**Hand-over after visit: entry-level hi-hat stand**

The customer runs a chain of music shops and sells starter drum kits. Their present hi-hat stand is too heavy for pupils to carry, and it creeps away on carpet. They want a light hi-hat stand with a foot pedal and folding legs, 20,000 a year. The shelf price is about €70, so it may cost us no more than €20 to make.

**It must take**
- A pair of 14-inch cymbals: 356 mm across, 12.7 mm centre hole, up to 25 mm deep and 1.2 kg each.

**What they ask for**
- Lower cymbal's seat adjustable at least from 710 to 840 mm above the floor.
- Top cymbal able to open at least 40 mm at any seat height.
- Pedal light enough for a twelve-year-old: no more than 60 N at its toe, 25 mm into the stroke, yet the heaviest cymbal must come up by itself.
- Lower cymbal can be tipped by at least 5°, so that trapped air gets out.
- Adults stamp on it: allow 300 N.
- Up to 2.7 kg without cymbals.
- Legs within a 600 mm circle, as other stands crowd round it.
- Column and legs pack into an 800 mm bag without tools.
- It gets shoved about and set down on one leg with the cymbals on.
- No clack when the pedal comes up, and no creeping on carpet.
- Five years of daily practice, some five million strokes, mostly under 25 mm.

It lives indoors, but travels in damp vans and is handled with sweaty hands.

**Who makes it**
A general drum-hardware factory with machining, welding, presswork, tube and wire work, plating and painting. Its regular suppliers cover castings, forgings, plastics, rubber, textiles, wood, springs, and catalogue fasteners and transmission parts.

---

## What the foot and the cymbals ask

The 300 N stamp pulls the rod down and shuts the cymbals on the seat. The same force then runs down the column to the floor.

The spring must lift a 12 N cymbal, 2 N of rod, and a few newtons of clutch and pedal, under 20 N in all. At 25 mm of stroke it may ask for only 60 N.

The legs see little in play. Their worst case is the whole stand set down on one foot: 2.7 kg plus two cymbals, about 50 N.

## Where the force goes to the floor

| Choice | Taken | Rejected | Why |
|---|---|---|---|
| Column support | frame standing on the floor | legs carry the column | 300 N goes straight down; no leg joint or collar can let the column sink |
| Pull | chain straight to the rod | lever with a ratio | the toe's 52 mm arc already gives 50 mm of rod; a lever adds pivots and cost |
| Heel link | U of 5 mm wire, about 80 g | 260 × 80 × 2 mm steel plate, 330 g | mass, and the wire unhooks without tools |
| Return spring | inside the lower tube | springs outside, with an adjuster | fewer parts for €20; tension is then fixed |
| Rod | two pieces | one piece | one piece would stand 950 mm high in an 800 mm bag |

The frame is one aluminium casting: two channelled posts, a bridge and a floor bar with two toes. The bridge beside its boss sees 150 N × 23.5 mm = 3.5 N·m. On about 117 mm³ that is 30 MPa, against a yield of some 160.

## A column that slides, and a rod that doesn't

The tubes are stock 19 × 1 and 16 × 1 mm. A 22 and 19 pair would add about 50 g. The seat runs from 699 to 850 mm, and 50 mm of tube still overlaps at the top. A screw in the lower tube's wall stops the upper tube above the spring.

A slit zinc clamp squeezes a nylon liner on the upper tube. With 2 N·m by hand, its M6 screw pulls about 2/(0.2 × 0.006) = 1,700 N. At a friction of 0.15 on two sides that holds roughly 500 N, less what bending the clamp takes.

The rod stays put when the seat moves. From the top cymbal to the top of the clutch is 48.5 mm, and two cymbals 25 mm deep close 50 mm apart. With the rod's tip at 950, the opening left is 851.5 mm minus the seat height. Above about 810 that is under 40 mm. The upper rod can therefore be screwed 41 mm out of a long coupling nut and locked again. It also has to come out for the bag, where a hexagon lock nut would take a spanner. So this nut is knurled, 12 mm across in the upper tube's 14 mm bore. With clutch and upper tube lifted off, fingers reach it and the 42 mm of coupling nut that stand clear of the clamp.

## Fifty millimetres of stroke in a 17 mm bore

The spring has 1.5 mm wire, 15.2 mm outside diameter and 23.5 working coils. Its rate is 81,500 × 1.5⁴/(8 × 13.7³ × 23.5) = 0.85 N/mm. Fitted 36 mm short of its free length it gives 31 N, then 52 N at 25 mm and 73 N at 50 mm.

Acetal bushes seat the spring at both ends. The lower one guides the 6 mm rod with 0.3 mm of play; the upper one travels with the rod. Their sleeves meet at 50 mm, before the coils do. Two 3 mm felts under the bridge are there to quieten the upstroke.

The chain leans 11° at rest and 7.6° the other way at full stroke. There, 300 N pushes 40 N sideways, 78 mm below the guide: 3.1 N·m, or 145 MPa in a 6 mm rod. That calls for medium-carbon steel: C45 yields at 340 or more.

## A pedal that stays where it is put

The footboard is a ribbed aluminium shell with a 3 mm skin. A 300 N foot 150 mm from the hinge gives 16.4 N·m. On about 350 mm³ that is 47 MPa, in the same alloy as the frame with its 160.

The foot also pushes the stand forward, by 300 × sin 20° = 103 N. Two screw-down spurs in the frame's toes bite into carpet.

## Legs that only steady

A collar slides on the lower tube, and three braces tie the legs to a ring round the frame's neck. Sliding the collar up folds all three legs.

Each leg is a pair of 12 × 3 mm strips with lug and brace in the middle, so the rivets are loaded evenly from both sides. A single strip would halve the section sideways, already the weak direction. With 50 N on a foot the knee sees 50 × 120 = 6 N·m on 140 mm³, or 43 MPa; the steel yields at 235.

## A seat that tips and a clutch that comes apart

The lower cymbal lies on felt and a steel washer. A screw lifts one side of the washer by 4 mm over 33.5 mm, which is 6.8°. The clutch stem is 12 mm across for the 12.7 mm hole. Its bottom nut tightens on a shoulder, whatever squeeze the upper nuts set.

## Materials and processes at 20,000 a year

| Pieces | Material | Process | What it asks of the shape |
|---|---|---|---|
| Frame, footboard, heel | aluminium A380 | die-cast, machined, painted | draft, even walls, cored undersides |
| Leg collar, clamp, clutch head, wings | zinc | die-cast, chromed | draft; bores and threads finished after casting |
| Tubes | mild steel | sawn, chromed | no threads for the wing screws in a 1 mm wall |
| Leg strips, braces | mild steel | progressive die, chromed | one thickness, holes clear of bends |
| Brace collar | glass-filled nylon | moulded, drilled | draft, forks open upwards |
| Seat cup, liner, knob; bushes | nylon; acetal | moulded | even walls |
| Feet, cushions | rubber | compression-moulded | rounded edges |
| Rods; radius rod | C45; spring steel | cut and threaded; bent | chamfered ends; 10 mm bends |
| Studs, spurs, pins, chain connector, knurled nuts | cold-heading steel | headed or cold-formed | simple, mostly round profiles |
| Clutch stem | free-cutting steel | turned | thread reliefs |
| Return spring; spur springs | spring steel; stainless steel | coiled | closed ends |
| Felts; washer and plate | felt; sheet steel | die-cut; blanked | flat outlines |

Cost also decides that one wing screw serves collar, clamp and clutch.

**Bought:** 06B-1 roller chain, rivets, dowels, spring pin, plain, flange and coupling nuts, small screws, washers and the threaded insert.

## Order of assembly

1. Put spurs and lower bush in the frame.
2. Rivet the legs and braces to both collars, push on the feet and set the tripod on the frame's neck.
3. Bond in the lower tube and drive two pins.
4. Lower in the rod with its spring, then fit the stop screw, felts, flange nut and chain connector.
5. Bond and pin the height clamp with its liner.
6. Build the pedal, spring its wire hooks into the frame and pin the chain to the toe.
7. Add upper rod, seat and clutch.

## Against the brief

| Target | Verdict |
|---|---|
| Seat 710–840 mm | met: 699–850 |
| Opening 40 mm at any height | met: 40 to 50; above about 810 only with the upper rod screwed out |
| 60 N at 25 mm | met: 52 N |
| Cymbal rises by itself | met: 31 N against under 20 |
| Tilt 5° | met: 6.8° |
| 300 N stamp | frame, rod and board met by calculation; seat, pedal pins and the grip of clamp and clutch screws to be tested |
| Mass 2.7 kg | 2.35 kg with the present strips; to be worked out again with the thicker ones |
| 600 mm circle | met: about 500 over the feet |
| 800 mm bag | met: column and legs pack to 710, and the upper rod's knurled lock nut needs no tool; whether it stays tight by hand, and how the pedal lies beside them, still on its chain, are to be tested |
| Set down on one leg | upright load met: 43 MPa at the knee; sideways load missed, see below |
| Shoved about | not shown: the push that tips it, cymbals on, has to be worked out |
| Quiet, no creeping | to be tested |
| Five million strokes | to be tested |
| Damp vans, sweaty hands | not shown: most of the outside is plated or painted, but chain, return spring, seat washer and bottom nut are only blackened, the rod's cross pin is only oiled and the toe pin is bare; they need a better protection, then a corrosion test |
| €20 | not costed yet; to be done before release, thicker strips included |

**Weak spots still open**
- The spring should last indefinitely up to about 39 mm of stroke, an estimate still to be tested. Played at the full 50 mm its life is finite. The buyer must tell us how many strokes go that deep, so that we can work out whether it lasts five years.
- The leaning chain bends the rod's lower thread at every stroke. Its fatigue must be calculated before release.
- Spring tension can't be adjusted, and the tilt knob leaves little room for fingers. Whether pupils can live with both is still to be asked of the buyer.

**One I don't accept**
- A leg strip yields at an estimated 25 N sideways on a foot if the column is held. A free stand should slide first. But whoever sets it down on one leg does hold the column, and 50 N on a rubber foot gives 25 N at a friction of only 0.5. The strips must be thicker before release, worked out together with the braces and the collar's lugs; the mass limit leaves 0.35 kg for it. This change isn't in the model yet: it still has the 3 mm strips, with their present braces and lugs.

design.py (build123d, millimetres) builds the pieces and their assembly, and ends with product, the parts list, where each made piece names the folder of its shop programs. Its other words: bodies: what moves as one, the first standing still; joins: how the copies of a body hold; joints: a tree, each at 0 in the pose drawn; flexible: thin and springy; stops: copies that meet at the end of a range; loops: pins that close a linkage; followers: pushed along until they touch; springs: their two ends; order: each copy with the way it comes from, and how far; show: about six seconds of the product at work; set: formed after fitting; seat: steadied by a rider; digs: goes into the ground; carries: the load of its use; yearly: how many are made in a year; spec: the ratings, loads, sizes and flows of such a product. Part 1 of 2:

FILE: design.py
"""Hi-hat stand with a direct chain pull. The column is the z axis; the pedal points to -y."""
from math import acos, asin, atan2, cos, degrees, hypot, radians, sin, tan

from build123d import *


# Column
LOWER_D, UPPER_D, TUBE_WALL = 19, 16, 1
LOWER_Z, LOWER_TOP = 164, 475  # ends of the lower tube
UPPER_Z, UPPER_TOP = 341, 752  # ends of the upper tube
SEAT_DOWN, SEAT_UP = 67, 84  # the felt adjusts from 700 to 850
STOP_D, STOP_L, STOP_HOLE, STOP_TURN = 2.9, 4.5, 2.3, 30  # a screw in the lower tube stops the upper one above the spring
STOP_Z = UPPER_Z - SEAT_DOWN - STOP_D / 2
SOCKET_D = LOWER_D + 0.2  # frame and clamp are bonded to plated stock tube of up to 19.15
CLAMP_Z, CLAMP_H, CLAMP_D, CLAMP_PAD_D, CLAMP_PAD_Z = 453, 44, 25, 11, 37
CLAMP_SOCKET = LOWER_TOP - CLAMP_Z
CLAMP_SCREW_X, CLAMP_SCREW_Z, NEAR_EAR, FAR_EAR, SLIT, SLIT_END = 18, 29.5, 8.5, 12, 2, -5
LINER_H, LINER_D, LINER_SEAT = 19, 17.9, 18
PIN_D, PIN_L, PIN_HEAD_D, PIN_HEAD_H = 4, 7, 7, 1.5  # knurled pins pass the lower tube's wall and end flush with its bore
PIN_HOLE, PIN_TUBE_HOLE, PIN_R = 3.9, 4.1, LOWER_D / 2 - TUBE_WALL + PIN_L
RING_PIN_TURNS, CLAMP_PIN_Z = (30, 150), 8

# Frame
BRIDGE_Z, BOSS_D, BOSS_TOP = 166.5, 29, 177
NECK_D, NECK_H, NECK_DRAFT = 24.4, 17, 1  # the socket runs on through the brace collar, 30 deep in all
BOSS_Z = LOWER_Z - 3
POST_LOW_X, POST_TOP_X, POST_W, POST_DEEP = 45, 38, 9, 10
BAR_H, TOE_H, TOE_Y, TOE_IN = 18, 11, -42, 34.5
SPUR_X, SPUR_Y, SPUR_L, SPUR_TIP, SPUR_HEAD_D, SPUR_HEAD_H = 41, -34, 26, 1, 10, 6
SPUR_SPRING_D, SPUR_WIRE, SPUR_COILS, SPUR_FREE = 7.4, 0.8, 8, 20
SPUR_Z = SPUR_TIP + SPUR_L

# Tripod: strips and braces of 11 gauge steel, on 4 mm semi-tubular rivets that are set with play
LEG_ANGLES, SPLAY, FOOT_TILT = (-30, 90, 210), 36, 12
STRIP_W, STRIP_T, STRIP_BEND_R, RIVET_HOLE, RIVET_GRIP = 12, 3.04, 6, 4.2, 9.5
KNEE_S, KINK_S, SHIN = 157, 338, 58  # along the leg from its top pivot; the shin ends in the foot
NEAR, BOW = (RIVET_GRIP - STRIP_T) / 2, 12.5  # a strip's middle from the leg's middle plane
LEG_BENDS = [(20, NEAR), (46, BOW), (116, BOW), (142, NEAR), (172, NEAR), (196, BOW), (294, BOW), (330, STRIP_T / 2)]
LEG_R, LEG_Z, COLLAR_D, COLLAR_H, COLLAR_BORE, LUG_T, COLLAR_BOSS_R = 20, 346, 25, 17, 19.5, 3.2, 22.5
SHOE_R, SHOE_W, SHOE_H, SHOE_PEG, SHOE_PLAY = 12, 10, 12, 1.5, 0.25  # the shoe keeps the wing screw from denting the tube
COLLAR_TURN, FOLD_DOWN, FOLD_UP = -90, 33, 89
BRACE_R, BRACE_Z, RING_D, RING_H, FORK_GAP, RIVET_WASHER_T = 22, 186, 29, NECK_H, 3.3, 0.8
FORK_W = RIVET_GRIP - RIVET_WASHER_T
KNEE_R, KNEE_Z = LEG_R + KNEE_S * sin(radians(SPLAY)), LEG_Z - KNEE_S * cos(radians(SPLAY))
BRACE_L, BRACE_RISE = hypot(KNEE_R - BRACE_R, KNEE_Z - BRACE_Z), degrees(atan2(KNEE_Z - BRACE_Z, KNEE_R - BRACE_R))
TIP_R = LEG_R + KINK_S * sin(radians(SPLAY)) + SHIN * sin(radians(FOOT_TILT))
TIP_Z = LEG_Z - KINK_S * cos(radians(SPLAY)) - SHIN * cos(radians(FOOT_TILT))
FOOT_NECK = 7
FOOT_SOCKET, FOOT_SQUEEZE = 38, 0.7
SOLE = Plane(origin=(0, 0, -TIP_Z / cos(radians(FOOT_TILT)))).rotated((0, FOOT_TILT, 0))  # the floor, seen from a foot

# Pedal
HINGE_Y, HINGE_Z, HINGE_PIN_D, HINGE_PIN_L, HINGE_BORE = -229, 18, 5, 60, 4.97
BOARD_L, BOARD_T, BOARD_WALL, BOARD_RISE, NOTCH_W = 236, 12, 3, 20, 38
TOE_SLOT, TOE_RELIEF, TOE_RELIEF_Z = 9, 14.5, 3.5  # the slot guides the inner link, the relief above it clears the outer one
BOARD_SIDE = [(32, -7, 0), (32, 24, 20), (21.5, 47, 40), (38.5, 128, 150), (38.5, 172, 12), (19, 196, 20), (16, BOARD_L + 7, 4)]
TOE_PIN_D, TOE_PIN_L, TOE_BORE = 3, 30, 2.97
HEEL_FRONT, HEEL_BACK, HEEL_LOW, HEEL_HIGH = -236, -286, 11, HINGE_Z + BOARD_T / 2
HEEL_SLOPE = Plane(origin=(0, HINGE_Y, HEEL_HIGH), x_dir=(1, 0, 0), z_dir=(0, HEEL_LOW - HEEL_HIGH, HINGE_Y - HEEL_BACK))
STAY_D, STAY_Z, STAY_BEND_R, STAY_HOOK_X, STAY_HOOK_Y, STAY_FRONT_X = 5, 7, 10, 44, -22, 25
STAY_BACK_X, STAY_BACK_Y = 23, -252
STAY_PATH = [(STAY_HOOK_X, STAY_HOOK_Y), (STAY_FRONT_X, STAY_HOOK_Y), (STAY_BACK_X, STAY_BACK_Y)]
PLATE_T, PLATE_W, PLATE_L, PLATE_PINCH = 1.52, 51, 23, 0.2  # the bosses end short of the plate, so that it clamps the wire
PLATE_SCREWS = [(x, STAY_BACK_Y + side * (STAY_D / 2 + 3.4)) for x, side in ((-12, 1), (12, 1), (0, -1))]  # their bosses flank the wire
PLATE_TOP = STAY_Z - STAY_D / 2
PITCH, LINKS, CHAIN_W, CHAIN_PIN, CHAIN_BUSH, LINK_H, LINK_T = 9.525, 4, 11, 3.28, 3.33, 8.26, 1.1  # roller chain 06B-1
TOE_PIN_Y, TOE_PIN_Z = HINGE_Y + BOARD_L * cos(radians(BOARD_RISE)), HINGE_Z + BOARD_L * sin(radians(BOARD_RISE))
CHAIN_LEAN = degrees(asin(-TOE_PIN_Y / (LINKS * PITCH)))
CHAIN_Z = TOE_PIN_Z + LINKS * PITCH * cos(radians(CHAIN_LEAN))

# Rod and return spring
ROD_D, ROD_TOP, GUIDE_D, STROKE = 6, 950, 6.3, 50
BUMPER_D, BUMPER_T, BUMPERS, FLANGE_NUT_H, THIN_NUT = 14, 3, 2, 6, 3
BUMPER_Z = BOSS_Z - BUMPERS * BUMPER_T
CONNECTOR_D, CONNECTOR_THREAD, TONGUE_T, TONGUE_W, TONGUE_TOP, TONGUE_HOLE = 12, 7, 8.2, 8.6, 5, 3.4
CONNECTOR_TOP = BUMPER_Z - FLANGE_NUT_H - CHAIN_Z
ROD_Z, COUPLING_Z, COUPLING_L, ROD_BITE = 142.5, 479, 60, 9
ROD_OUT = 41  # for a high seat the upper rod is screwed this far out of the coupling and locked again
ROD_NUT_D, ROD_NUT_H = 12, 8  # knurled, to be locked by hand; it clears the upper tube's bore
LOWER_ROD_L, UPPER_ROD_Z = COUPLING_Z + ROD_BITE - ROD_Z, COUPLING_Z + COUPLING_L - ROD_BITE - ROD_OUT
FOOT_THREAD, TOP_THREAD, UPPER_THREAD = 15, 15, ROD_BITE + ROD_OUT + ROD_NUT_H + 3
BUSH_D, BUSH_T, SLEEVE_D = 16.5, 2, 11
SPRING_D, SPRING_WIRE, SPRING_COILS, SPRING_FREE = 15.2, 1.5, 23.5, 134  # 31 N as fitted, 73 N at full stroke
SPRING_Z, SPRING_TOP = LOWER_Z + BUSH_T, 264  # the washer stays 4 under the stop screw, more than the bumpers give
SLEEVE_L = (SPRING_TOP - SPRING_Z - STROKE) / 2  # the two sleeves meet at full stroke
WASHER_T, CROSS_PIN_D, CROSS_PIN_L = 1.6, 2, 12
CROSS_PIN_Z = SPRING_TOP + BUSH_T + WASHER_T + CROSS_PIN_D / 2

# Seat, for a cymbal with a 12.7 mm hole
CUP_D, CUP_H, CUP_BORE, FLANGE_D, FLANGE_T, SPIGOT_D, SPIGOT_H = 21, 21, 15.9, 34, 2.5, 10, 20.5
SEAT_WASHER_D, SEAT_WASHER_T, SEAT_HOLE, FELT_D, FELT_T = 43, 1.9, 12.5, 39, 8
TILT_X, TILT_TURN, TILT_BOSS_H, TILT_L, TILT_NUT_D, TILT_NUT_H, KNOB_D, KNOB_H = 16.5, 178, 6, 16, 10, 4, 10.5, 8
CUP_LEDGE = 2  # the tube ends this far below the cup's floor
SEAT_Z = UPPER_TOP + CUP_LEDGE + FLANGE_T

# Clutch, for a cymbal with a 12.7 mm hole
HEAD_Z, HEAD_D, HEAD_H, HEAD_SOCKET, HEAD_SCREW_Z, HEAD_BOSS_R, CLUTCH_TURN = 908, 17.5, 22, 8.5, 14.5, 15, 255
NUT_D, NUT_H, CUSHION_D, CUSHION_H, BOTTOM_NUT_D, BOTTOM_NUT_H = 17, 5, 23, 12.5, 20, 10
STEM_D, STEM_L, STEM_LAND = 12, 49, 27  # plain where the cymbal lies
STEM_END_D, STEM_NECK, RELIEF_D, RELIEF_W = 10, 8, 8.6, 1.6  # both ends M10 x 1: head and bottom nut tighten on shoulders
CUSHION_BORE, CUSHION_FACE = 12.4, 18  # the cushions slip over the stem and bear flat on the cymbal
STEM_Z = HEAD_Z - STEM_L
CUSHION_Z = STEM_Z + BOTTOM_NUT_H
NUT_Z = CUSHION_Z + 2 * CUSHION_H

# Wing screws M6: a zinc wing cast on a knurled stud
WING_SPAN, WING_T, HUB_D, HUB_H, STUD_L = 44, 6, 12, 18, 18
STUD_HEAD_D, STUD_HEAD_H, TILT_HEAD_H = 7, 15, 5.5

UP = (Align.CENTER, Align.CENTER, Align.MIN)


def outline(corners, mirrored=False):
    """A face through corners (x, y, radius); mirrored: they give its right half."""
    corners = [*corners, *((-x, y, r) for x, y, r in reversed(corners) if mirrored and x)]
    if sum(a[0] * b[1] - a[1] * b[0] for a, b in zip(corners, corners[1:] + corners[:1])) < 0:
        corners.reverse()
    with BuildLine() as line:
        FilletPolyline([c[:2] for c in corners], radius=[c[2] for c in corners], close=True)
    return Face(line.wire())


def half_section(*corners):
    """The face (r, z) that is revolved about z."""
    return Face(Wire.make_polygon([(r, 0, z) for r, z in corners]))


def bore(plane, d, depth, taper=0):
    """Cuts a round hole from the plane, along its normal."""
    end = d / 2 - depth * tan(radians(taper))
    add(Solid.make_cone(d / 2, end, depth, plane) if taper else Solid.make_cylinder(d / 2, depth, plane), mode=Mode.SUBTRACT)


def drafted(face, depth, draft, plane=Plane.XY, both=False, r=0, mode=Mode.ADD):
    """Extrudes a face of XY from the plane with draft, its far edges rounded by r; both: to either side of this parting."""
    solid = Solid.extrude_taper(face, (0, 0, depth), draft)
    if r:
        solid = solid.fillet(r, solid.faces().sort_by(Axis.Z)[-1].edges())
    add([plane * half for half in (solid, solid.mirror(Plane.XY))[:1 + both]], mode=mode)


def ring(d, hole, h):
    with BuildPart() as part:
        with BuildSketch():
            Circle(d / 2)
            Circle(hole / 2, mode=Mode.SUBTRACT)
        extrude(amount=h)
    return part.part


# ---- Frame and column

def frame_underside():
    """What is cored out from below: the floor bar, the toes and the spurs' holes."""
    with BuildPart() as room:
        drafted(outline([(0, 21.5, 110), (46.5, 4.5, 2.5), (46, -16.5, 2.5), (0, -3.5, 80)], True), BAR_H - 3.5, 3, r=1)
        for x in (-SPUR_X, SPUR_X):
            drafted(outline([(x - 3, -10, 1.5), (x - 3, SPUR_Y + 6, 1.5), (x + 3, SPUR_Y + 6, 1.5), (x + 3, -10, 1.5)]), TOE_H - 3, 4)
            with Locations((x, SPUR_Y)):
                Cone(1.9, 1.4, TOE_H - 2, align=UP)
    return room.part


def make_frame(machined=True):
    def arch(w, low):
        """The corners of the right post, w wide, from the height low."""
        foot, top, r = POST_LOW_X - (POST_LOW_X - POST_TOP_X) * low / BRIDGE_Z, BRIDGE_Z + w / 2, 8.5
        return [(POST_TOP_X - w / 2, top - w, r - w / 2), (foot - w / 2, low, 0), (foot + w / 2, low, 0), (POST_TOP_X + w / 2, top, r + w / 2)]

    with BuildPart() as frame:
        drafted(outline(arch(POST_W, BAR_H - 2), True), POST_DEEP / 2, 2, Plane.XZ, both=True)
        fillet(frame.edges().group_by(Axis.Y)[0].filter_by(lambda e: e.center().Z > BAR_H), 2.5)
        channel = [*arch(4, BAR_H + 2), (BOSS_D / 2 + 2, BRIDGE_Z + 2, 0), (BOSS_D / 2 + 2, BRIDGE_Z - 2, 0)]  # open to the back
        for side in (1, -1):
            drafted(outline([(side * x, z, r) for x, z, r in channel]), POST_DEEP - 3, 4, Plane.XZ.offset(-POST_DEEP / 2), r=1, mode=Mode.SUBTRACT)
        with BuildPart() as bar:  # bowed floor bar with two toes
            extrude(outline([(0, 25, 120), (49.5, 7, 5), (50, 0, 30), (47.5, TOE_Y, 4), (35.5, TOE_Y, 4), (TOE_IN, -17, 4), (0, -7, 80)], True), BAR_H)
            side = [(TOE_Y - 1, 0, 0), (22, 0, 0), (22, BAR_H - 0.7, 0), (0, BAR_H, 0), (-17, BAR_H - 0.6, 3), (-25, TOE_H + 0.1, 3), (TOE_Y - 1, TOE_H - 0.25, 0)]
            extrude(Plane.YZ * outline(side), 60, both=True, mode=Mode.INTERSECT)
            fillet([e for wall in bar.faces().filter_by(lambda f: abs(f.normal_at().Z) < 0.01) for e in wall.edges() if e.bounding_box().min.Z > 1], 1.5)
        add(frame_underside(), mode=Mode.SUBTRACT)
        neck, top = NECK_D / 2, BOSS_TOP + NECK_H
        revolve(Rot(Z=90) * half_section((0, BOSS_Z), (BUMPER_D / 2, BOSS_Z), (BOSS_D / 2, BOSS_Z + 1), (BOSS_D / 2, BOSS_TOP), (neck, BOSS_TOP), (neck - NECK_H * tan(radians(NECK_DRAFT)), top), (0, top)), Axis.Z)
        bore(Plane.XY.offset(BOSS_Z), ROD_D + 1, 5)
        bore(Plane.XY.offset(top).reverse(), SOCKET_D if machined else SOCKET_D - 0.5, top - LOWER_Z, 0 if machined else 1.2)
        if machined:
            for pin in PINS[:2]:
                bore(pin.reverse(), PIN_HOLE, PIN_R)
            for x in (-SPUR_X, SPUR_X):
                bore(Plane(origin=(x, SPUR_Y, 0)), 5, BAR_H)
            bore(Plane(origin=(-60, STAY_HOOK_Y, STAY_Z), z_dir=(1, 0, 0)), STAY_D + 0.3, 120)
    return frame.part


def make_lower_tube():
    with BuildPart() as tube:
        add(ring(LOWER_D, LOWER_D - 2 * TUBE_WALL, LOWER_TOP - LOWER_Z))
        for at, d in TUBE_HOLES:
            bore(Plane((0, 0, at.origin.Z - LOWER_Z), z_dir=at.z_dir), d, LOWER_D)
    return tube.part


def make_upper_tube():
    return ring(UPPER_D, UPPER_D - 2 * TUBE_WALL, UPPER_TOP - UPPER_Z)


def clamp_core():  # the cast bore, with a lip that traps the liner
    lip, socket, seat = CLAMP_SOCKET + LINER_H + 0.5, SOCKET_D / 2 - 0.3, LINER_SEAT / 2 - 0.3
    return Solid.revolve(half_section((0, 0), (socket, 0), (socket - 0.3, CLAMP_SOCKET), (seat, CLAMP_SOCKET + 0.2), (seat - 0.25, lip), (8.3, lip + 0.1), (8.2, CLAMP_H), (0, CLAMP_H)), 360, Axis.Z)


def clamp_slits():  # they let the upper half close
    low = CLAMP_SOCKET - SLIT + 0.3
    tee = outline([(20, low, 0), (20, low + SLIT, 0), (SLIT / 2, low + SLIT, 0), (SLIT / 2, CLAMP_H + 5, 0)], True)
    return Plane(origin=(CLAMP_SCREW_X + 8, 0, 0), x_dir=(0, -1, 0), z_dir=(-1, 0, 0)) * Solid.extrude_taper(tee, (0, 0, CLAMP_SCREW_X + 8 - SLIT_END), 0.7)


def make_height_clamp(machined=True):
    r = CLAMP_D / 2
    with BuildPart() as clamp:
        revolve(half_section((0, 0), (r - 1.3, 0), (r - 0.6, 0.7), (r - 0.6, 12), (r, 14), (r, 36), (r - 0.8, 38), (r - 0.8, CLAMP_H - 1), (r - 1.8, CLAMP_H), (0, CLAMP_H)), Axis.Z)
        ear = outline([(4, CLAMP_SCREW_Z - 7, 0), (CLAMP_SCREW_X + 7, CLAMP_SCREW_Z - 7, 6.9), (CLAMP_SCREW_X + 7, CLAMP_SCREW_Z + 7, 6.9), (4, CLAMP_SCREW_Z + 7, 0)])
        drafted(ear, NEAR_EAR, 2, Plane.XZ, both=True)
        with Locations((CLAMP_SCREW_X, NEAR_EAR, CLAMP_SCREW_Z)):  # tapped boss
            Cone(6.2, 6, FAR_EAR - NEAR_EAR, rotation=(-90, 0, 0), align=UP)
        with Locations((0, PIN_R, CLAMP_PIN_Z)):  # boss of the pin
            Cone(4, 4.3, 5.5, rotation=(90, 0, 0), align=UP)
        with Locations((0, -r - 2, CLAMP_PAD_Z)):  # round pad with a sunk centre
            Cone(CLAMP_PAD_D / 2, CLAMP_PAD_D / 2 + 0.3, 5.5, rotation=(-90, 0, 0), align=UP)
            Cone(CLAMP_PAD_D / 2 - 2, CLAMP_PAD_D / 2 - 2.3, 1.5, rotation=(-90, 0, 0), align=UP, mode=Mode.SUBTRACT)
        add([clamp_core(), clamp_slits()], mode=Mode.SUBTRACT)
        if machined:
            bore(Plane.XY, SOCKET_D, CLAMP_SOCKET)
            bore(Plane.XY, LINER_SEAT, CLAMP_SOCKET + LINER_H + 0.5)
            bore(Plane(origin=(0, 0, CLAMP_PIN_Z), z_dir=(0, 1, 0)), PIN_HOLE, PIN_R)
        bore(Plane(origin=(CLAMP_SCREW_X, 0, CLAMP_SCREW_Z), z_dir=(0, -1, 0)), *((6.6, NEAR_EAR) if machined else (4.4, NEAR_EAR, -2)))
        bore(Plane(origin=(CLAMP_SCREW_X, 0, CLAMP_SCREW_Z), z_dir=(0, 1, 0)), *((6, FAR_EAR) if machined else (3.8, FAR_EAR, -2)))
    return clamp.part


def make_liner(draft=0):  # a split sleeve of even wall: moulded as a slight cone, it lies straight in the clamp
    inner, outer, lean = UPPER_D / 2, LINER_D / 2, LINER_H / 2 * tan(radians(draft))
    with BuildPart() as liner:
        revolve(half_section((inner + lean, 0), (outer + lean, 0), (outer - lean, LINER_H), (inner - lean, LINER_H)), Axis.Z)
        with BuildSketch():
            Rectangle(LOWER_D, SLIT, align=(Align.MIN, Align.CENTER))
        extrude(amount=LINER_H, taper=1, mode=Mode.SUBTRACT)
    return liner.part


# ---- Tripod

def strip_outline(shorter=0):
    """A leg strip seen from its side, its top pivot at the origin."""
    kink, way = Vector(KINK_S - shorter, 0), Vector(1, 0).rotate(Axis.Z, SPLAY - FOOT_TILT)
    with BuildSketch() as sketch:
        with BuildLine():
            FilletPolyline((-STRIP_W / 2, 0), kink, kink + way * SHIN, radius=20)
        trace(line_width=STRIP_W)
        fillet(sketch.vertices().sort_by(Axis.X)[:2], STRIP_W / 2 - 0.1)
        fillet(sketch.vertices().sort_by(Axis.X)[-2:], 2)
    return sketch.sketch


def make_left_strip():
    with BuildPart() as strip:
        with BuildSketch(Plane.XZ):
            with BuildLine():
                FilletPolyline((-STRIP_W, NEAR), *LEG_BENDS, (KINK_S + 2 * SHIN, STRIP_T / 2), radius=STRIP_BEND_R + STRIP_T / 2)
            trace(line_width=STRIP_T)
        extrude(amount=SHIN, both=True)
        extrude(strip_outline(), 2 * BOW, both=True, mode=Mode.INTERSECT)
        with Locations((0, 0), (KNEE_S, 0)):
            Hole(RIVET_HOLE / 2)
    return strip.part


def make_right_strip():
    return mirror(make_left_strip(), Plane.XY)


def make_brace():
    with BuildPart() as brace:
        with BuildSketch():
            SlotCenterToCenter(BRACE_L, STRIP_W)
            with GridLocations(BRACE_L, 0, 2, 1):
                Circle(RIVET_HOLE / 2, mode=Mode.SUBTRACT)
        extrude(amount=STRIP_T)
    return brace.part

def make_leg_collar(machined=True):
    lugs = [a - COLLAR_TURN for a in LEG_ANGLES]
    with BuildPart() as collar:
        with BuildSketch(mode=Mode.PRIVATE) as plan:
            Circle(COLLAR_D / 2)
            with PolarLocations(LEG_R - 3, 3, lugs[0]):
                Rectangle(20, LUG_T)
            with Locations((SHOE_R - 3, 0)):  # wall round the shoe's pocket
                RectangleRounded(13, SHOE_W + 6, 3)
            fillet(plan.vertices().filter_by(lambda v: hypot(v.X, v.Y) < COLLAR_D / 2 + 0.1 and abs(v.Y) > 1), 1)
        drafted(plan.face(), COLLAR_H / 2, 1, both=True)
        revolve(Plane.XZ * outline([(0, -COLLAR_H / 2, 0), (LEG_R + 6.5, -COLLAR_H / 2, 7.5), (LEG_R + 6.5, COLLAR_H / 2, 7.5), (0, COLLAR_H / 2, 0)]), Axis.Z, mode=Mode.INTERSECT)
        with BuildSketch(Plane.YZ):
            Circle(6)
        extrude(amount=COLLAR_BOSS_R)
        for way in (1, -1):
            bore(Plane(origin=(0, 0, 0), z_dir=(0, 0, way)), *((COLLAR_BORE, COLLAR_H) if machined else (COLLAR_BORE - 0.9, COLLAR_H, -1.5)))
        pocket = outline([(5, -SHOE_W / 2 - SHOE_PLAY, 0), (SHOE_R + SHOE_PLAY, -SHOE_W / 2 - SHOE_PLAY, 0.5), (SHOE_R + SHOE_PLAY, SHOE_W / 2 + SHOE_PLAY, 0.5), (5, SHOE_W / 2 + SHOE_PLAY, 0)])
        drafted(pocket, COLLAR_H / 2, -1.5, both=True, mode=Mode.SUBTRACT)
        bore(Plane(origin=(COLLAR_BOSS_R, 0, 0), z_dir=(-1, 0, 0)), *((6, COLLAR_BOSS_R) if machined else (4.5, 8, 2)))
        for a in lugs * machined:
            bore(Plane(Rot(Z=a) * Pos(LEG_R, 3) * Rot(X=90)), RIVET_HOLE, 6)
    return collar.part


def make_shoe():  # its peg stands in the tapped hole, under the screw's tip
    with BuildPart() as shoe:
        with BuildSketch():
            RectangleRounded(SHOE_H, SHOE_W, 1)
        extrude(amount=-SHOE_R / 2, taper=2)
        with Locations((0, 0, -SHOE_R)):
            Cylinder(LOWER_D / 2, 2 * SHOE_H, rotation=(0, 90, 0), mode=Mode.SUBTRACT)
        Cone(2.35, 2.3, SHOE_PEG, align=UP)
    return shoe.part


def make_brace_collar(machined=True):
    pivot, pads = BRACE_Z - BOSS_TOP, [Rot(Z=a - LEG_ANGLES[0]) for a in RING_PIN_TURNS]
    with BuildPart() as collar:
        with BuildSketch():
            Circle(RING_D / 2)
            with PolarLocations(BRACE_R - 3, 3):
                Rectangle(20, FORK_W + 0.1)
            with Locations(*(pad * Pos(X=PIN_R - 1.5) for pad in pads)):  # pads for the pins' heads
                Rectangle(3.1, PIN_HEAD_D + 1)
        extrude(amount=RING_H, taper=0.6)
        with BuildSketch(Plane.XY.offset(pivot - STRIP_W / 2 - 0.2)):  # the fork's floor stops the brace just below level
            with PolarLocations(BRACE_R - STRIP_W / 2 + 9.5, 3):
                Rectangle(20, FORK_GAP)
        extrude(amount=RING_H, taper=-0.6, mode=Mode.SUBTRACT)
        revolve(Plane.XZ * outline([(0, 0, 0), (40, 0, 0), (BRACE_R + 8, pivot, 0), (BRACE_R + 6.5, RING_H, 5), (0, RING_H, 0)]), Axis.Z, mode=Mode.INTERSECT)
        bore(Plane.XY, NECK_D + 0.1, RING_H, NECK_DRAFT)
        for pad in pads * machined:
            bore(Plane(pad * Pos(Z=pivot) * Rot(Y=90)), PIN_D, PIN_R)
        for a in (0, 120, 240) * machined:
            bore(Plane(Rot(Z=a) * Pos(BRACE_R, 6, pivot) * Rot(X=90)), RIVET_HOLE, 12)
    return collar.part


def make_collar_pin():
    r = PIN_D / 2
    with BuildPart() as pin:
        revolve(half_section((0, -PIN_L), (r - 0.2, -PIN_L), (r, 0.2 - PIN_L), (r, 0), (PIN_HEAD_D / 2, 0), (PIN_HEAD_D / 2, PIN_HEAD_H - 0.5), (PIN_HEAD_D / 2 - 0.5, PIN_HEAD_H), (0, PIN_HEAD_H)), Axis.Z)
    return pin.part


def make_foot():
    with BuildPart() as foot:
        for plane, x, long, wide, r in ((SOLE, -0.5, 35, 28, 11), (SOLE.offset(23), -5, 22, 22, 6), (Plane.XY.offset(FOOT_SOCKET - FOOT_NECK), 0, 20.5, 21, 5)):  # toe and sleeve
            with BuildSketch(plane):
                with Locations((x, 0)):
                    RectangleRounded(long, wide, r)
        loft(ruled=True)
        fillet(foot.faces().sort_by(Axis.Z)[0].edges(), 5)
        with BuildSketch(Plane.XY.offset(FOOT_SOCKET - FOOT_NECK)):  # neck
            RectangleRounded(18.5, 18, 3)
        extrude(amount=FOOT_NECK, taper=2)
        with BuildSketch():
            Rectangle(STRIP_W - FOOT_SQUEEZE, 2 * STRIP_T - FOOT_SQUEEZE)
        extrude(amount=FOOT_SOCKET, mode=Mode.SUBTRACT)
    return foot.part


# ---- Pedal

def make_footboard(machined=True):
    top = Plane.XY.offset(BOARD_T / 2)
    with BuildPart() as board:
        with BuildSketch(mode=Mode.PRIVATE) as plan:
            add(outline(BOARD_SIDE, True))
            with Locations((0, -2)):
                RectangleRounded(NOTCH_W, 20, 1.5, mode=Mode.SUBTRACT)
            with Locations((0, BOARD_L + 2)):
                RectangleRounded(TOE_SLOT, 20, 2, mode=Mode.SUBTRACT)
        drafted(plan.face(), BOARD_T / 2, 3, both=True, r=1.2)
        side = [(-6, -BOARD_T / 2, 5.9), (BOARD_L + 6.5, -BOARD_T / 2, 4), (BOARD_L + 6.5, BOARD_T / 2, 4), (-6, BOARD_T / 2, 5.9)]
        extrude(Plane.YZ * outline(side), 50, both=True, mode=Mode.INTERSECT)
        with BuildSketch(Plane.XY.offset(TOE_RELIEF_Z)):
            with Locations((0, BOARD_L + 1.5)):
                RectangleRounded(TOE_RELIEF, 21, 2.5)
        extrude(amount=BOARD_T / 2, taper=-5, mode=Mode.SUBTRACT)
        for pocket in ([(1.5, 11.5, 2), (22.5, 11.5, 1), (22.5, -2, 1.5), (26.5, -2, 1.5), (28.5, 24, 8), (18.5, 47, 30), (24, 75, 2), (1.5, 75, 2)],  # ribbed underside
                       [(1.5, 78, 2), (24.5, 78, 2), (34.5, 128, 30), (35, 140, 2), (1.5, 140, 2)],
                       [(1.5, 143, 2), (35, 143, 2), (35, 171, 8), (15.5, 195, 15), (13.5, BOARD_L - 12, 2), (1.5, BOARD_L - 12, 2)],
                       [(8.5, BOARD_L - 9, 1.5), (13.5, BOARD_L - 9, 1.5), (13, BOARD_L + 3, 1.5), (8.5, BOARD_L + 3, 1.5)]):
            for side in (1, -1):
                face = outline([(side * x, y, r) for x, y, r in pocket])
                drafted(face, BOARD_T - BOARD_WALL, 4, Plane.XY.offset(-BOARD_T / 2), r=0.7, mode=Mode.SUBTRACT)
        extrude(top * outline([(9, 52, 0), (32, 112, 80), (33.5, 168, 15), (0, 203, 18)], True), 1.2, taper=20)  # raised field
        extrude(top.offset(0.2) * outline([(0, 60, 16), (26, 112, 50), (28, 168, 12), (0, 197, 16)], True), 2, taper=-20, mode=Mode.SUBTRACT)  # sunk shield
        extrude(top * outline([(0, 154, 45), (28, 167, 2), (0, 196, 15)], True), 1.8, taper=20)  # toe pad
        for side in (1, -1):  # curved grip ribs
            with BuildSketch(top):
                with BuildLine():
                    arc = ThreePointArc((side * 19, 152), (side * 16, 128), (side * 6, 106))
                SlotArc(arc, 6)
            extrude(amount=1.5, taper=20)
        with BuildSketch(top):
            with Locations((0, 136)):
                SlotOverall(32, 6, rotation=90)
        extrude(amount=1.5, taper=20)
        with BuildSketch(top):  # round pad
            with Locations((0, 33)):
                Circle(20)
        extrude(amount=1.8, taper=20)
        with BuildSketch(top):  # toe rim
            with BuildLine():
                arc = ThreePointArc((-13, 221), (0, 213), (13, 221))
            SlotArc(arc, 5)
        extrude(amount=7, taper=6)
        if machined:
            bore(Plane(origin=(-40, 0, 0), z_dir=(1, 0, 0)), HINGE_BORE, 80)
            bore(Plane(origin=(-40, BOARD_L, 0), z_dir=(1, 0, 0)), TOE_BORE, 80)
    return board.part


def heel_body(wall=0, draft=1.5):
    """The heel's wedge with its tongue; with a wall, the room under it."""
    tongue, top = NOTCH_W / 2 - 0.3 - wall, HEEL_HIGH - wall
    plan = [(0, HEEL_BACK - 2 + wall, 150), (27.5 - wall, HEEL_BACK + 1 + wall, 5 - wall), (32.5 - wall, HEEL_FRONT - wall, 2 if wall else 0), (tongue, HEEL_FRONT - wall, 0), (tongue, HINGE_Y + 6.5 - wall, 2)]
    side = [(HEEL_BACK - 5, 0, 0), (HINGE_Y + 7 - wall, 0, 0), (HINGE_Y + 5.5 - wall, top, 6 - wall), (HEEL_BACK - 5, top, 0)]
    with BuildPart() as body:
        drafted(outline(plan, True), HEEL_HIGH, draft)
        split(bisect_by=HEEL_SLOPE.offset(-wall), keep=Keep.BOTTOM)
        extrude(Plane.YZ * outline(side), 40, both=True, mode=Mode.INTERSECT)
        if not wall:
            fillet(body.faces().filter_by(HEEL_SLOPE).edges().filter_by(lambda e: e.center().Y < HEEL_FRONT - 3), 2.5)
    return body.part


def make_heel(machined=True):
    with BuildPart() as heel:
        add(heel_body())
        add(heel_body(BOARD_WALL, 2), mode=Mode.SUBTRACT)
        knuckle = [(-5.3, 3.5, 0), (-4.8, -5, 4), (4.8, -5, 0), (4, 3.5, 0)]  # bears the pin over the tongue's whole width
        extrude(Pos(0, HINGE_Y, HINGE_Z) * (Plane.YZ * outline(knuckle)), NOTCH_W / 2 - 2, both=True)
        with BuildPart():  # screw bosses, and the ribs that the radius rod lies under
            with Locations(*((x, y, PLATE_TOP + PLATE_PINCH) for x, y in PLATE_SCREWS)):
                Cone(3.2, 3.9, HEEL_HIGH, align=UP)
            with BuildSketch(Plane.XY.offset(PLATE_TOP + STAY_D)):
                with Locations((0, PLATE_SCREWS[0][1])):
                    Rectangle(58, 2)
                    Rectangle(2, 12, align=(Align.CENTER, Align.MAX))
            extrude(amount=HEEL_HIGH, taper=-2)
            split(bisect_by=HEEL_SLOPE.offset(-1), keep=Keep.BOTTOM)
        with BuildSketch(Plane.XZ.offset(-HEEL_FRONT - 2)):  # notches for the radius rod's arms
            with GridLocations(2 * STAY_BACK_X + 0.2, 0, 2, 1):
                Trapezoid(STAY_D + 2, PLATE_TOP + STAY_D + 0.3, 86, align=(Align.CENTER, Align.MIN))
        extrude(amount=6, mode=Mode.SUBTRACT)
        with BuildSketch(HEEL_SLOPE):  # grip ribs
            with Locations((0, -32), (0, -45)):
                SlotOverall(46, 7)
        extrude(amount=1.3, taper=35)
        for side in (1, -1):
            bore(Plane(origin=(0, HINGE_Y, HINGE_Z), z_dir=(side, 0, 0)), *((HINGE_PIN_D + 0.1, NOTCH_W) if machined else (HINGE_PIN_D - 1.5, NOTCH_W, -1.7)))
        for x, y in PLATE_SCREWS * machined:
            bore(Plane(origin=(x, y, PLATE_TOP)), 3, 8)
    return heel.part


def make_radius_rod():
    with BuildPart() as rod:
        with BuildLine() as path:
            FilletPolyline(*STAY_PATH, *((-x, y) for x, y in reversed(STAY_PATH)), radius=STAY_BEND_R)
        with BuildSketch(Plane(origin=STAY_PATH[0], z_dir=(1, 0, 0))):
            Circle(STAY_D / 2)
        sweep(path=path.wire())
    return rod.part


def make_retaining_plate():
    with BuildPart() as plate:
        with BuildSketch():
            RectangleRounded(PLATE_W, PLATE_L, 4)
            with Locations(*((x, y - STAY_BACK_Y) for x, y in PLATE_SCREWS)):
                Circle(1.7, mode=Mode.SUBTRACT)
        extrude(amount=PLATE_T)
    return plate.part


def make_link_plate():
    with BuildPart() as plate:
        with BuildSketch(Plane.YZ.offset(CHAIN_W / 2)):
            with Locations((0, -PITCH / 2)):
                SlotCenterToCenter(PITCH, LINK_H, rotation=90)
            with Locations((0, 0), (0, -PITCH)):
                Circle(CHAIN_PIN / 2, mode=Mode.SUBTRACT)
        extrude(amount=-LINK_T)
    return plate.part


def make_chain():  # always taut, so its links are one straight length
    """Three pitches that end in a bush, hanging from a connecting link whose second plate is pressed on last."""
    with BuildPart() as chain:
        for k in range(LINKS):
            for side in (1, -1) if k else (-1,):
                with BuildSketch(Plane.YZ.offset(side * (CHAIN_W / 2 if k % 2 == 0 else 4.25))):
                    with Locations((0, -(k + 0.5) * PITCH)):
                        SlotCenterToCenter(PITCH, LINK_H, rotation=90)
                extrude(amount=-side * (LINK_T if k % 2 == 0 else 1.4))
            with Locations((0, 0, -k * PITCH)):
                Cylinder(CHAIN_PIN / 2, 13, rotation=(0, 90, 0))
            with Locations((0, 0, -(k + 1) * PITCH)):
                Cylinder(6.35 / 2, 5.8, rotation=(0, 90, 0))
        bore(Plane(origin=(-CHAIN_W, 0, -LINKS * PITCH), z_dir=(1, 0, 0)), CHAIN_BUSH, 2 * CHAIN_W)
    return chain.part


# ---- Rod

def make_connector():
    r = CONNECTOR_D / 2
    with BuildPart() as connector:
        revolve(half_section((0, TONGUE_TOP), (r, TONGUE_TOP), (r, CONNECTOR_TOP), (0, CONNECTOR_TOP)), Axis.Z)
        with BuildSketch(Plane.XY.offset(TONGUE_TOP)):
            Rectangle(TONGUE_T, TONGUE_W)
        extrude(amount=-TONGUE_TOP - TONGUE_W / 2)
        bore(Plane(origin=(0, 0, CONNECTOR_TOP), z_dir=(0, 0, -1)), ROD_D, CONNECTOR_THREAD)
        bore(Plane.YZ.offset(-r), TONGUE_HOLE, CONNECTOR_D)
    return connector.part


def rod(length):
    with BuildPart() as part:
        Cylinder(ROD_D / 2, length, align=UP)
        chamfer(part.edges().filter_by(GeomType.CIRCLE), 0.5)
    return part.part


def make_lower_rod():
    with BuildPart() as part:
        add(rod(LOWER_ROD_L))
        bore(Plane(origin=(-ROD_D, 0, CROSS_PIN_Z - ROD_Z), z_dir=(1, 0, 0)), CROSS_PIN_D, 2 * ROD_D)
    return part.part


def make_upper_rod():
    return rod(ROD_TOP - UPPER_ROD_Z)


def make_spring_bush():  # guides the rod, seats the spring and ends the stroke
    top = BUSH_T + SLEEVE_L
    with BuildPart() as bush:
        revolve(half_section((GUIDE_D / 2, 0), (BUSH_D / 2, 0), (BUSH_D / 2 - 0.1, BUSH_T), (SLEEVE_D / 2 + 0.3, BUSH_T), (SLEEVE_D / 2, top), (GUIDE_D / 2 + 0.25, top)), Axis.Z)
    return bush.part


def make_return_spring():
    return ring(SPRING_D, SPRING_D - 2 * SPRING_WIRE, SPRING_TOP - SPRING_Z)


def make_bumper():
    return ring(BUMPER_D, ROD_D, BUMPER_T)


def make_spur():
    r = SPUR_HEAD_D / 2
    with BuildPart() as spur:
        revolve(half_section((0, -SPUR_L), (0.5, -SPUR_L), (2.5, 3.5 - SPUR_L), (2.5, 0), (r - 0.5, 0), (r, 0.5), (r, SPUR_HEAD_H - 1), (r - 1, SPUR_HEAD_H), (0, SPUR_HEAD_H)), Axis.Z)
    return spur.part


def make_spur_spring():  # its friction keeps the spur set
    return ring(SPUR_SPRING_D, SPUR_SPRING_D - 2 * SPUR_WIRE, SPUR_Z - TOE_H)


# ---- Seat and clutch

def make_seat_cup(machined=True):
    top, r, socket, ledge = FLANGE_T + SPIGOT_H, CUP_D / 2, CUP_BORE / 2, UPPER_D / 2 - TUBE_WALL
    with BuildPart() as cup:
        revolve(half_section((ledge, 0.5 - CUP_LEDGE), (socket - 0.3, -CUP_LEDGE), (socket - 0.1, -CUP_H), (r - 0.3, -CUP_H), (r, -1.5), (FLANGE_D / 2, 0.5), (FLANGE_D / 2, FLANGE_T), (SPIGOT_D / 2 + 0.2, FLANGE_T),
                             (SPIGOT_D / 2 - 0.1, top - 0.5), (SPIGOT_D / 2 - 0.6, top), (GUIDE_D / 2, top), (GUIDE_D / 2 + 0.25, 0.7), (ledge - 0.1, 0)), Axis.Z)
        with BuildSketch(Plane.XY.offset(FLANGE_T)):
            with Locations((TILT_X, 0)):
                Circle(5.7)
        extrude(amount=-TILT_BOSS_H, taper=1)
        bore(Plane(origin=(TILT_X, 0, -CUP_H)), 6, CUP_H + FLANGE_T)  # for an M5 heat-set insert
        if machined:
            bore(Plane.XY.offset(-CUP_H), CUP_BORE, CUP_H - CUP_LEDGE)
    return cup.part


def make_seat_washer():
    return ring(SEAT_WASHER_D, SEAT_HOLE, SEAT_WASHER_T)


def make_seat_felt():
    return ring(FELT_D, SEAT_HOLE, FELT_T)


def stud(d, length, head_h):
    r = STUD_HEAD_D / 2
    with BuildPart() as part:
        revolve(half_section((0, -length), (d / 2 - 0.6, -length), (d / 2, 0.6 - length), (d / 2, 0), (r, 0), (r, head_h), (0, head_h)), Axis.Z)
    return part.part


def make_tilt_screw():
    return stud(5, TILT_L, TILT_HEAD_H)


def make_tilt_knob():
    with BuildPart() as knob:
        with BuildSketch():
            Circle(KNOB_D / 2)
            with PolarLocations(KNOB_D / 2 + 0.5, 10):
                Circle(1, mode=Mode.SUBTRACT)
        extrude(amount=KNOB_H, taper=1)
        bore(Plane.XY, STUD_HEAD_D, TILT_HEAD_H)
    return knob.part


def make_wing_stud():
    return stud(6, STUD_L, STUD_HEAD_H)


def make_wing():
    r, tip = HUB_D / 2, WING_SPAN / 2
    with BuildPart() as wing:
        extrude(Plane.XZ * outline([(0, 6.5, 20), (tip, 10.5, 4), (tip, HUB_H + 3, 4), (0, HUB_H - 2, 20)], True), WING_T / 2, both=True)
        fillet(wing.edges().filter_by(Plane.XZ), 2.4)
        revolve(half_section((0, 0), (r - 0.5, 0), (r, 0.5), (r, HUB_H - 2), (r - 1.5, HUB_H - 0.5), (0, HUB_H)), Axis.Z)
        bore(Plane.XY, STUD_HEAD_D, STUD_HEAD_H)
    return wing.part


def knurled_nut(d, h, thread, edge):  # here and on spurs, studs and collar pins the knurl is rolled but drawn plain
    with BuildPart() as nut:
        Cylinder(d / 2, h, align=UP)
        chamfer(nut.edges().filter_by(GeomType.CIRCLE), edge)
        Hole(thread / 2)
    return nut.part


def make_tilt_nut():
    return knurled_nut(TILT_NUT_D, TILT_NUT_H, 5, 0.5)


def make_rod_nut():
    return knurled_nut(ROD_NUT_D, ROD_NUT_H, ROD_D, 0.5)


def make_adjusting_nut():
    return knurled_nut(NUT_D, NUT_H, STEM_D, 1)


def make_bottom_nut():
    return knurled_nut(BOTTOM_NUT_D, BOTTOM_NUT_H, STEM_END_D, 1)


def make_clutch_head(machined=True):
    with BuildPart() as head:
        with BuildSketch(Plane.XY.offset(HEAD_SCREW_Z)):
            Circle(HEAD_D / 2)
        round_ = head.pending_faces[0]
        extrude(amount=HEAD_H - HEAD_SCREW_Z, taper=1.5)
        extrude(round_, -HEAD_SCREW_Z, taper=1.5)
        fillet(head.edges().group_by(Axis.Z)[-1] + head.edges().group_by(Axis.Z)[0], 1)
        with BuildSketch(Plane.YZ):
            with Locations((0, HEAD_SCREW_Z)):
                Circle(5.5)
        extrude(amount=HEAD_BOSS_R)
        bore(Plane.XY, *((GUIDE_D, HEAD_H) if machined else (5.8, HEAD_H, 1.5)))
        bore(Plane.XY, *((STEM_END_D, HEAD_SOCKET) if machined else (STEM_END_D - 1.4, HEAD_SOCKET, 2.5)))
        if machined:  # the tap drill's run-out
            bore(Plane.XY, STEM_END_D - 1, HEAD_SOCKET + 1.5)
            bore(Plane.XY.offset(HEAD_SOCKET + 1.5), STEM_END_D - 1, 1, 59)
        bore(Plane(origin=(HEAD_BOSS_R, 0, HEAD_SCREW_Z), z_dir=(-1, 0, 0)), *((6, HEAD_BOSS_R) if machined else (4.5, 10, 2)))
    return head.part


def make_clutch_stem():
    r, end, relief, top = STEM_D / 2, STEM_END_D / 2, RELIEF_D / 2, STEM_L + STEM_NECK
    with BuildPart() as stem:
        revolve(half_section((GUIDE_D / 2, 0), (end - 0.7, 0), (end, 0.7), (end, BOTTOM_NUT_H), (r, BOTTOM_NUT_H), (r, STEM_L - 0.5), (r - 0.5, STEM_L),
                             (end, STEM_L), (end, top - 0.7), (end - 0.7, top), (GUIDE_D / 2, top)), Axis.Z)
        for z in (BOTTOM_NUT_H - RELIEF_W, STEM_L):
            revolve(half_section((relief, z), (r, z), (r, z + RELIEF_W), (relief, z + RELIEF_W)), Axis.Z, mode=Mode.SUBTRACT)
    return stem.part

def make_cushion():
    with BuildPart() as cushion:
        revolve(Plane.XZ * outline([(CUSHION_BORE / 2, 0, 0), (CUSHION_FACE / 2, 0, 0.5), (CUSHION_D / 2 + 0.5, CUSHION_H / 2, 5), (CUSHION_FACE / 2, CUSHION_H, 0.5), (CUSHION_BORE / 2, CUSHION_H, 0)]), Axis.Z)
    return cushion.part


# ---- Bought parts

def make_leg_rivet():  # as set: its hollow end is rolled over, and the shank doesn't swell
    with BuildPart() as rivet:
        with BuildSketch(Plane.XZ):
            with BuildLine():
                TangentArc((0, 1.2), (3.5, 0.3), tangent=(1, 0))
                Polyline((3.5, 0.3), (3.5, 0), (2, 0), (2, -RIVET_GRIP), (3, -RIVET_GRIP))
                ThreePointArc((3, -RIVET_GRIP), (2.2, -RIVET_GRIP - 0.8), (1.4, -RIVET_GRIP))
                Polyline((1.4, -RIVET_GRIP), (0, 0.7 - RIVET_GRIP), (0, 1.2))
            make_face()
        revolve(axis=Axis.Z)
    return rivet.part


def hex_nut(h):
    with BuildPart() as nut:
        with BuildSketch():
            RegularPolygon(5, 6, major_radius=False)
        extrude(amount=h)
        revolve(half_section((3, 0), (5, 0), (6, 0.6), (6, h - 0.6), (5, h), (3, h)), Axis.Z, mode=Mode.INTERSECT)
    return nut.part


def make_flange_nut():
    with BuildPart() as nut:
        add(hex_nut(FLANGE_NUT_H))
        revolve(half_section((3, 0), (7.1, 0), (7.1, 1.1), (4.9, 2), (3, 2)), Axis.Z)
    return nut.part


def spring_pin(d, length):
    with BuildPart() as pin:
        Cylinder(d / 2, length)
        chamfer(pin.edges().filter_by(GeomType.CIRCLE), 0.2 * d, 0.1 * d)
        Hole(0.3 * d)
        Box(0.12 * d, d, length, align=(Align.CENTER, Align.MAX, Align.CENTER), mode=Mode.SUBTRACT)
    return pin.part


def dowel(d, length):
    with BuildPart() as pin:
        Cylinder(d / 2, length, align=UP)
        chamfer(pin.edges().filter_by(GeomType.CIRCLE), 0.1 * d)
    return pin.part


def make_stop_screw():
    r = STOP_D / 2
    with BuildPart() as screw:
        revolve(half_section((0, -STOP_L), (0.3, -STOP_L), (r, 2.3 - STOP_L), (r, 0), (2.75, 0), (2.75, 1.4), (1.8, 2.4), (0, 2.4)), Axis.Z)
        with Locations((0, 0, 2.4)):
            Box(3, 0.7, 3, mode=Mode.SUBTRACT)
            Box(0.7, 3, 3, mode=Mode.SUBTRACT)
    return screw.part


def make_tilt_insert():
    with BuildPart() as insert:
        revolve(half_section((2.5, 0), (3, 0), (3, -TILT_BOSS_H), (2.5, -TILT_BOSS_H)), Axis.Z)
    return insert.part


def make_plate_screw():
    with BuildPart() as screw:
        revolve(half_section((0, -8), (1.15, -8), (1.5, -7.6), (1.5, 0), (2.8, 0), (2.8, 1.1), (2.4, 1.9), (1.6, 2.4), (0, 2.4)), Axis.Z)
        with Locations((0, 0, 2.4)):
            Box(3, 0.7, 3, mode=Mode.SUBTRACT)
            Box(0.7, 3, 3, mode=Mode.SUBTRACT)
    return screw.part


# ---- Places
LEGS = [Rot(Z=a) for a in LEG_ANGLES]
PINS = [Plane(Rot(Z=a) * Pos(PIN_R, 0, z) * Rot(Y=90)) for a, z in (*((a, BRACE_Z) for a in RING_PIN_TURNS), (90, CLAMP_Z + CLAMP_PIN_Z))]
STOP_AT = Plane(Rot(Z=STOP_TURN) * Pos(LOWER_D / 2, 0, STOP_Z) * Rot(Y=90))
TUBE_HOLES = [*((at, PIN_TUBE_HOLE) for at in PINS), (STOP_AT, STOP_HOLE)]
ACROSS_LEG = [Rot(X=-90) * Pos(Z=w / 2) for w in (RIVET_GRIP, RIVET_GRIP, FORK_W)]  # where the rivets' heads lie
STRIP_AT = Pos(LEG_R, 0, LEG_Z) * Rot(Y=90 - SPLAY) * Rot(X=-90)
BRACE_AT = Pos(BRACE_R, 0, BRACE_Z) * Rot(Y=-BRACE_RISE) * Pos(BRACE_L / 2, STRIP_T / 2) * Rot(X=90)
PIVOTS = [(LEG_R, 0, LEG_Z), (KNEE_R, 0, KNEE_Z), (BRACE_R, 0, BRACE_Z)]
BOARD_AT = Pos(0, HINGE_Y, HINGE_Z) * Rot(X=BOARD_RISE)
COLLAR_AT, HEAD_AT, SEAT_AT = Pos(Z=LEG_Z) * Rot(Z=COLLAR_TURN), Pos(Z=HEAD_Z) * Rot(Z=CLUTCH_TURN), Pos(Z=SEAT_Z - FLANGE_T) * Rot(Z=TILT_TURN)
SHOE_AT = COLLAR_AT * Pos(X=SHOE_R) * Rot(Y=90)
WINGS = [SHOE_AT * Pos(Z=SHOE_PEG + STUD_L) * Rot(Z=140),
         Pos(CLAMP_SCREW_X, -NEAR_EAR, CLAMP_Z + CLAMP_SCREW_Z) * Rot(X=90) * Rot(Z=-29),
         HEAD_AT * Pos(ROD_D / 2 + STUD_L, 0, HEAD_SCREW_Z) * Rot(Y=90) * Rot(Z=119)]
TILT_AT = SEAT_AT * Pos(TILT_X, 0, FLANGE_T - TILT_L) * Rot(X=180)
SPURS = [Pos(x, SPUR_Y, 0) for x in (-SPUR_X, SPUR_X)]

if __name__ == "__main__":
    left_strip, right_strip, brace, foot, leg_rivet = make_left_strip(), make_right_strip(), make_brace(), make_foot(), make_leg_rivet()
    wing, wing_stud, bush, spur, spur_spring = make_wing(), make_wing_stud(), make_spring_bush(), make_spur(), make_spur_spring()
    assembly = Compound(children=[
        Location() * make_frame(),  # Frame-1
        *[at * Pos(Z=SPUR_Z) * spur for at in SPURS],  # Spur
        *[at * Pos(Z=TOE_H) * spur_spring for at in SPURS],  # Spur spring
        Pos(Z=LOWER_Z) * make_lower_tube(),  # Lower tube-1
        *[at * make_collar_pin() for at in PINS],  # Collar pin
        STOP_AT * make_stop_screw(),  # Stop screw-1
        Pos(Z=BOSS_TOP) * LEGS[0] * make_brace_collar(),  # Brace collar-1
        COLLAR_AT * make_leg_collar(),  # Leg collar-1
        SHOE_AT * make_shoe(),  # Shoe-1
        *[leg * STRIP_AT * left_strip for leg in LEGS],  # Left strip
        *[leg * STRIP_AT * right_strip for leg in LEGS],  # Right strip
        *[leg * BRACE_AT * brace for leg in LEGS],  # Brace
        *[leg * Pos(at) * across * leg_rivet for at, across in zip(PIVOTS, ACROSS_LEG) for leg in LEGS],  # Leg rivet
        *[leg * Pos(BRACE_R, -FORK_W / 2, BRACE_Z) * Rot(X=90) * ring(9, 4.3, RIVET_WASHER_T) for leg in LEGS],  # Rivet washer
        *[leg * Pos(TIP_R, 0, TIP_Z) * Rot(Y=-FOOT_TILT) * foot for leg in LEGS],  # Foot
        Pos(Z=CLAMP_Z) * make_height_clamp(),  # Height clamp-1
        Pos(Z=LOWER_TOP) * make_liner(),  # Liner-1
        *[at * wing for at in WINGS],  # Wing
        *[at * wing_stud for at in WINGS],  # Wing stud
        Pos(Z=UPPER_Z) * make_upper_tube(),  # Upper tube-1
        SEAT_AT * make_seat_cup(),  # Seat cup-1
        SEAT_AT * Pos(TILT_X, 0, FLANGE_T) * make_tilt_insert(),  # Tilt insert-1
        TILT_AT * make_tilt_screw(),  # Tilt screw-1
        TILT_AT * make_tilt_knob(),  # Tilt knob-1
        SEAT_AT * Pos(TILT_X, 0, FLANGE_T - TILT_BOSS_H - TILT_NUT_H) * make_tilt_nut(),  # Tilt nut-1
        Pos(Z=SEAT_Z) * make_seat_washer(),  # Seat washer-1
        Pos(Z=SEAT_Z + SEAT_WASHER_T) * make_seat_felt(),  # Seat felt-1
        Location() * make_heel(),  # Heel-1
        BOARD_AT * make_footboard(),  # Footboard-1
        BOARD_AT * Rot(Y=90) * Pos(Z=-HINGE_PIN_L / 2) * dowel(HINGE_PIN_D, HINGE_PIN_L),  # Hinge pin-1
        BOARD_AT * Pos(Y=BOARD_L) * Rot(Y=90) * Pos(Z=-TOE_PIN_L / 2) * dowel(TOE_PIN_D, TOE_PIN_L),  # Toe pin-1
        Pos(Z=STAY_Z) * make_radius_rod(),  # Radius rod-1
        Pos(0, STAY_BACK_Y, PLATE_TOP - PLATE_T) * make_retaining_plate(),  # Retaining plate-1
        *[Pos(x, y, PLATE_TOP - PLATE_T) * Rot(X=180) * make_plate_screw() for x, y in PLATE_SCREWS],  # Plate screw
        Pos(Z=CHAIN_Z) * Rot(X=-CHAIN_LEAN) * make_chain(),  # Chain-1
        Pos(Z=CHAIN_Z) * Rot(X=-CHAIN_LEAN) * make_link_plate(),  # Link plate-1
        Pos(Z=CHAIN_Z) * make_connector(),  # Connector-1
        Pos(Z=BUMPER_Z) * Rot(X=180) * make_flange_nut(),  # Flange nut-1
        Pos(Z=COUPLING_Z - THIN_NUT) * hex_nut(THIN_NUT),  # Lock nut-1
        Pos(Z=COUPLING_Z + COUPLING_L) * make_rod_nut(),  # Rod nut-1
        *[Pos(Z=BUMPER_Z + k * BUMPER_T) * make_bumper() for k in range(BUMPERS)],  # Bumper
        Pos(Z=ROD_Z) * make_lower_rod(),  # Lower rod-1
        *[at * bush for at in (Pos(Z=LOWER_Z), Pos(Z=SPRING_TOP + BUSH_T) * Rot(X=180))],  # Spring bush
        Pos(Z=SPRING_Z) * make_return_spring(),  # Return spring-1
        Pos(Z=SPRING_TOP + BUSH_T) * ring(12, 6.4, WASHER_T),  # Spring washer-1
        Pos(Z=CROSS_PIN_Z) * Rot(Y=90) * spring_pin(CROSS_PIN_D, CROSS_PIN_L),  # Cross pin-1
        Pos(Z=COUPLING_Z) * hex_nut(COUPLING_L),  # Coupling nut-1
        Pos(Z=UPPER_ROD_Z) * make_upper_rod(),  # Upper rod-1
        HEAD_AT * make_clutch_head(),  # Clutch head-1
        Pos(Z=STEM_Z) * make_clutch_stem(),  # Clutch stem-1
        *[Pos(Z=NUT_Z + k * NUT_H) * make_adjusting_nut() for k in range(2)],  # Adjusting nut
        *[Pos(Z=CUSHION_Z + k * CUSHION_H) * make_cushion() for k in range(2)],  # Cushion
        Pos(Z=STEM_Z) * make_bottom_nut(),  # Bottom nut-1
    ])


def made(name, material, finish, **more):
    return {name: {"folder": name.lower().replace(" ", "_"), "material": material, "finish": finish, **more}}


def thread(male, d, pitch, start, end):
    return {"male": male, "d": d, "pitch": pitch, "from": start, "to": end}


def joint(name, kind, on, moves, at, axis, **more):
    return {"name": name, "type": kind, "on": on, "moves": moves, "at": list(at), "axis": list(axis), **more}


def screw_joint(name, on, place, pitch, turns, **more):
    """A screw that is backed out along the z axis of its place."""
    return joint(name, "screw", on, name, place.position, place.z_axis.direction, pitch=pitch, range=[360 * t for t in turns], **more)


def put(*copies, way=(0, 0, 1), travel=40):
    return {"put": list(copies), "from": list(way), "travel": travel}


def copies(name, *numbers):
    return [f"{name}-{n}" for n in numbers]


def wing_screw(n):
    return [{"group": f"wing screw {n}", "steps": [{"put": [f"Wing stud-{n}"]}, put(f"Wing-{n}", way=WINGS[n - 1].z_axis.direction)]},
            put(f"@wing screw {n}", way=WINGS[n - 1].z_axis.direction)]


LOW_Y, LOW_Z = -HINGE_Y, CHAIN_Z - STROKE - HINGE_Z  # the chain's upper pin at full stroke, from the hinge
LOW = hypot(LOW_Y, LOW_Z)
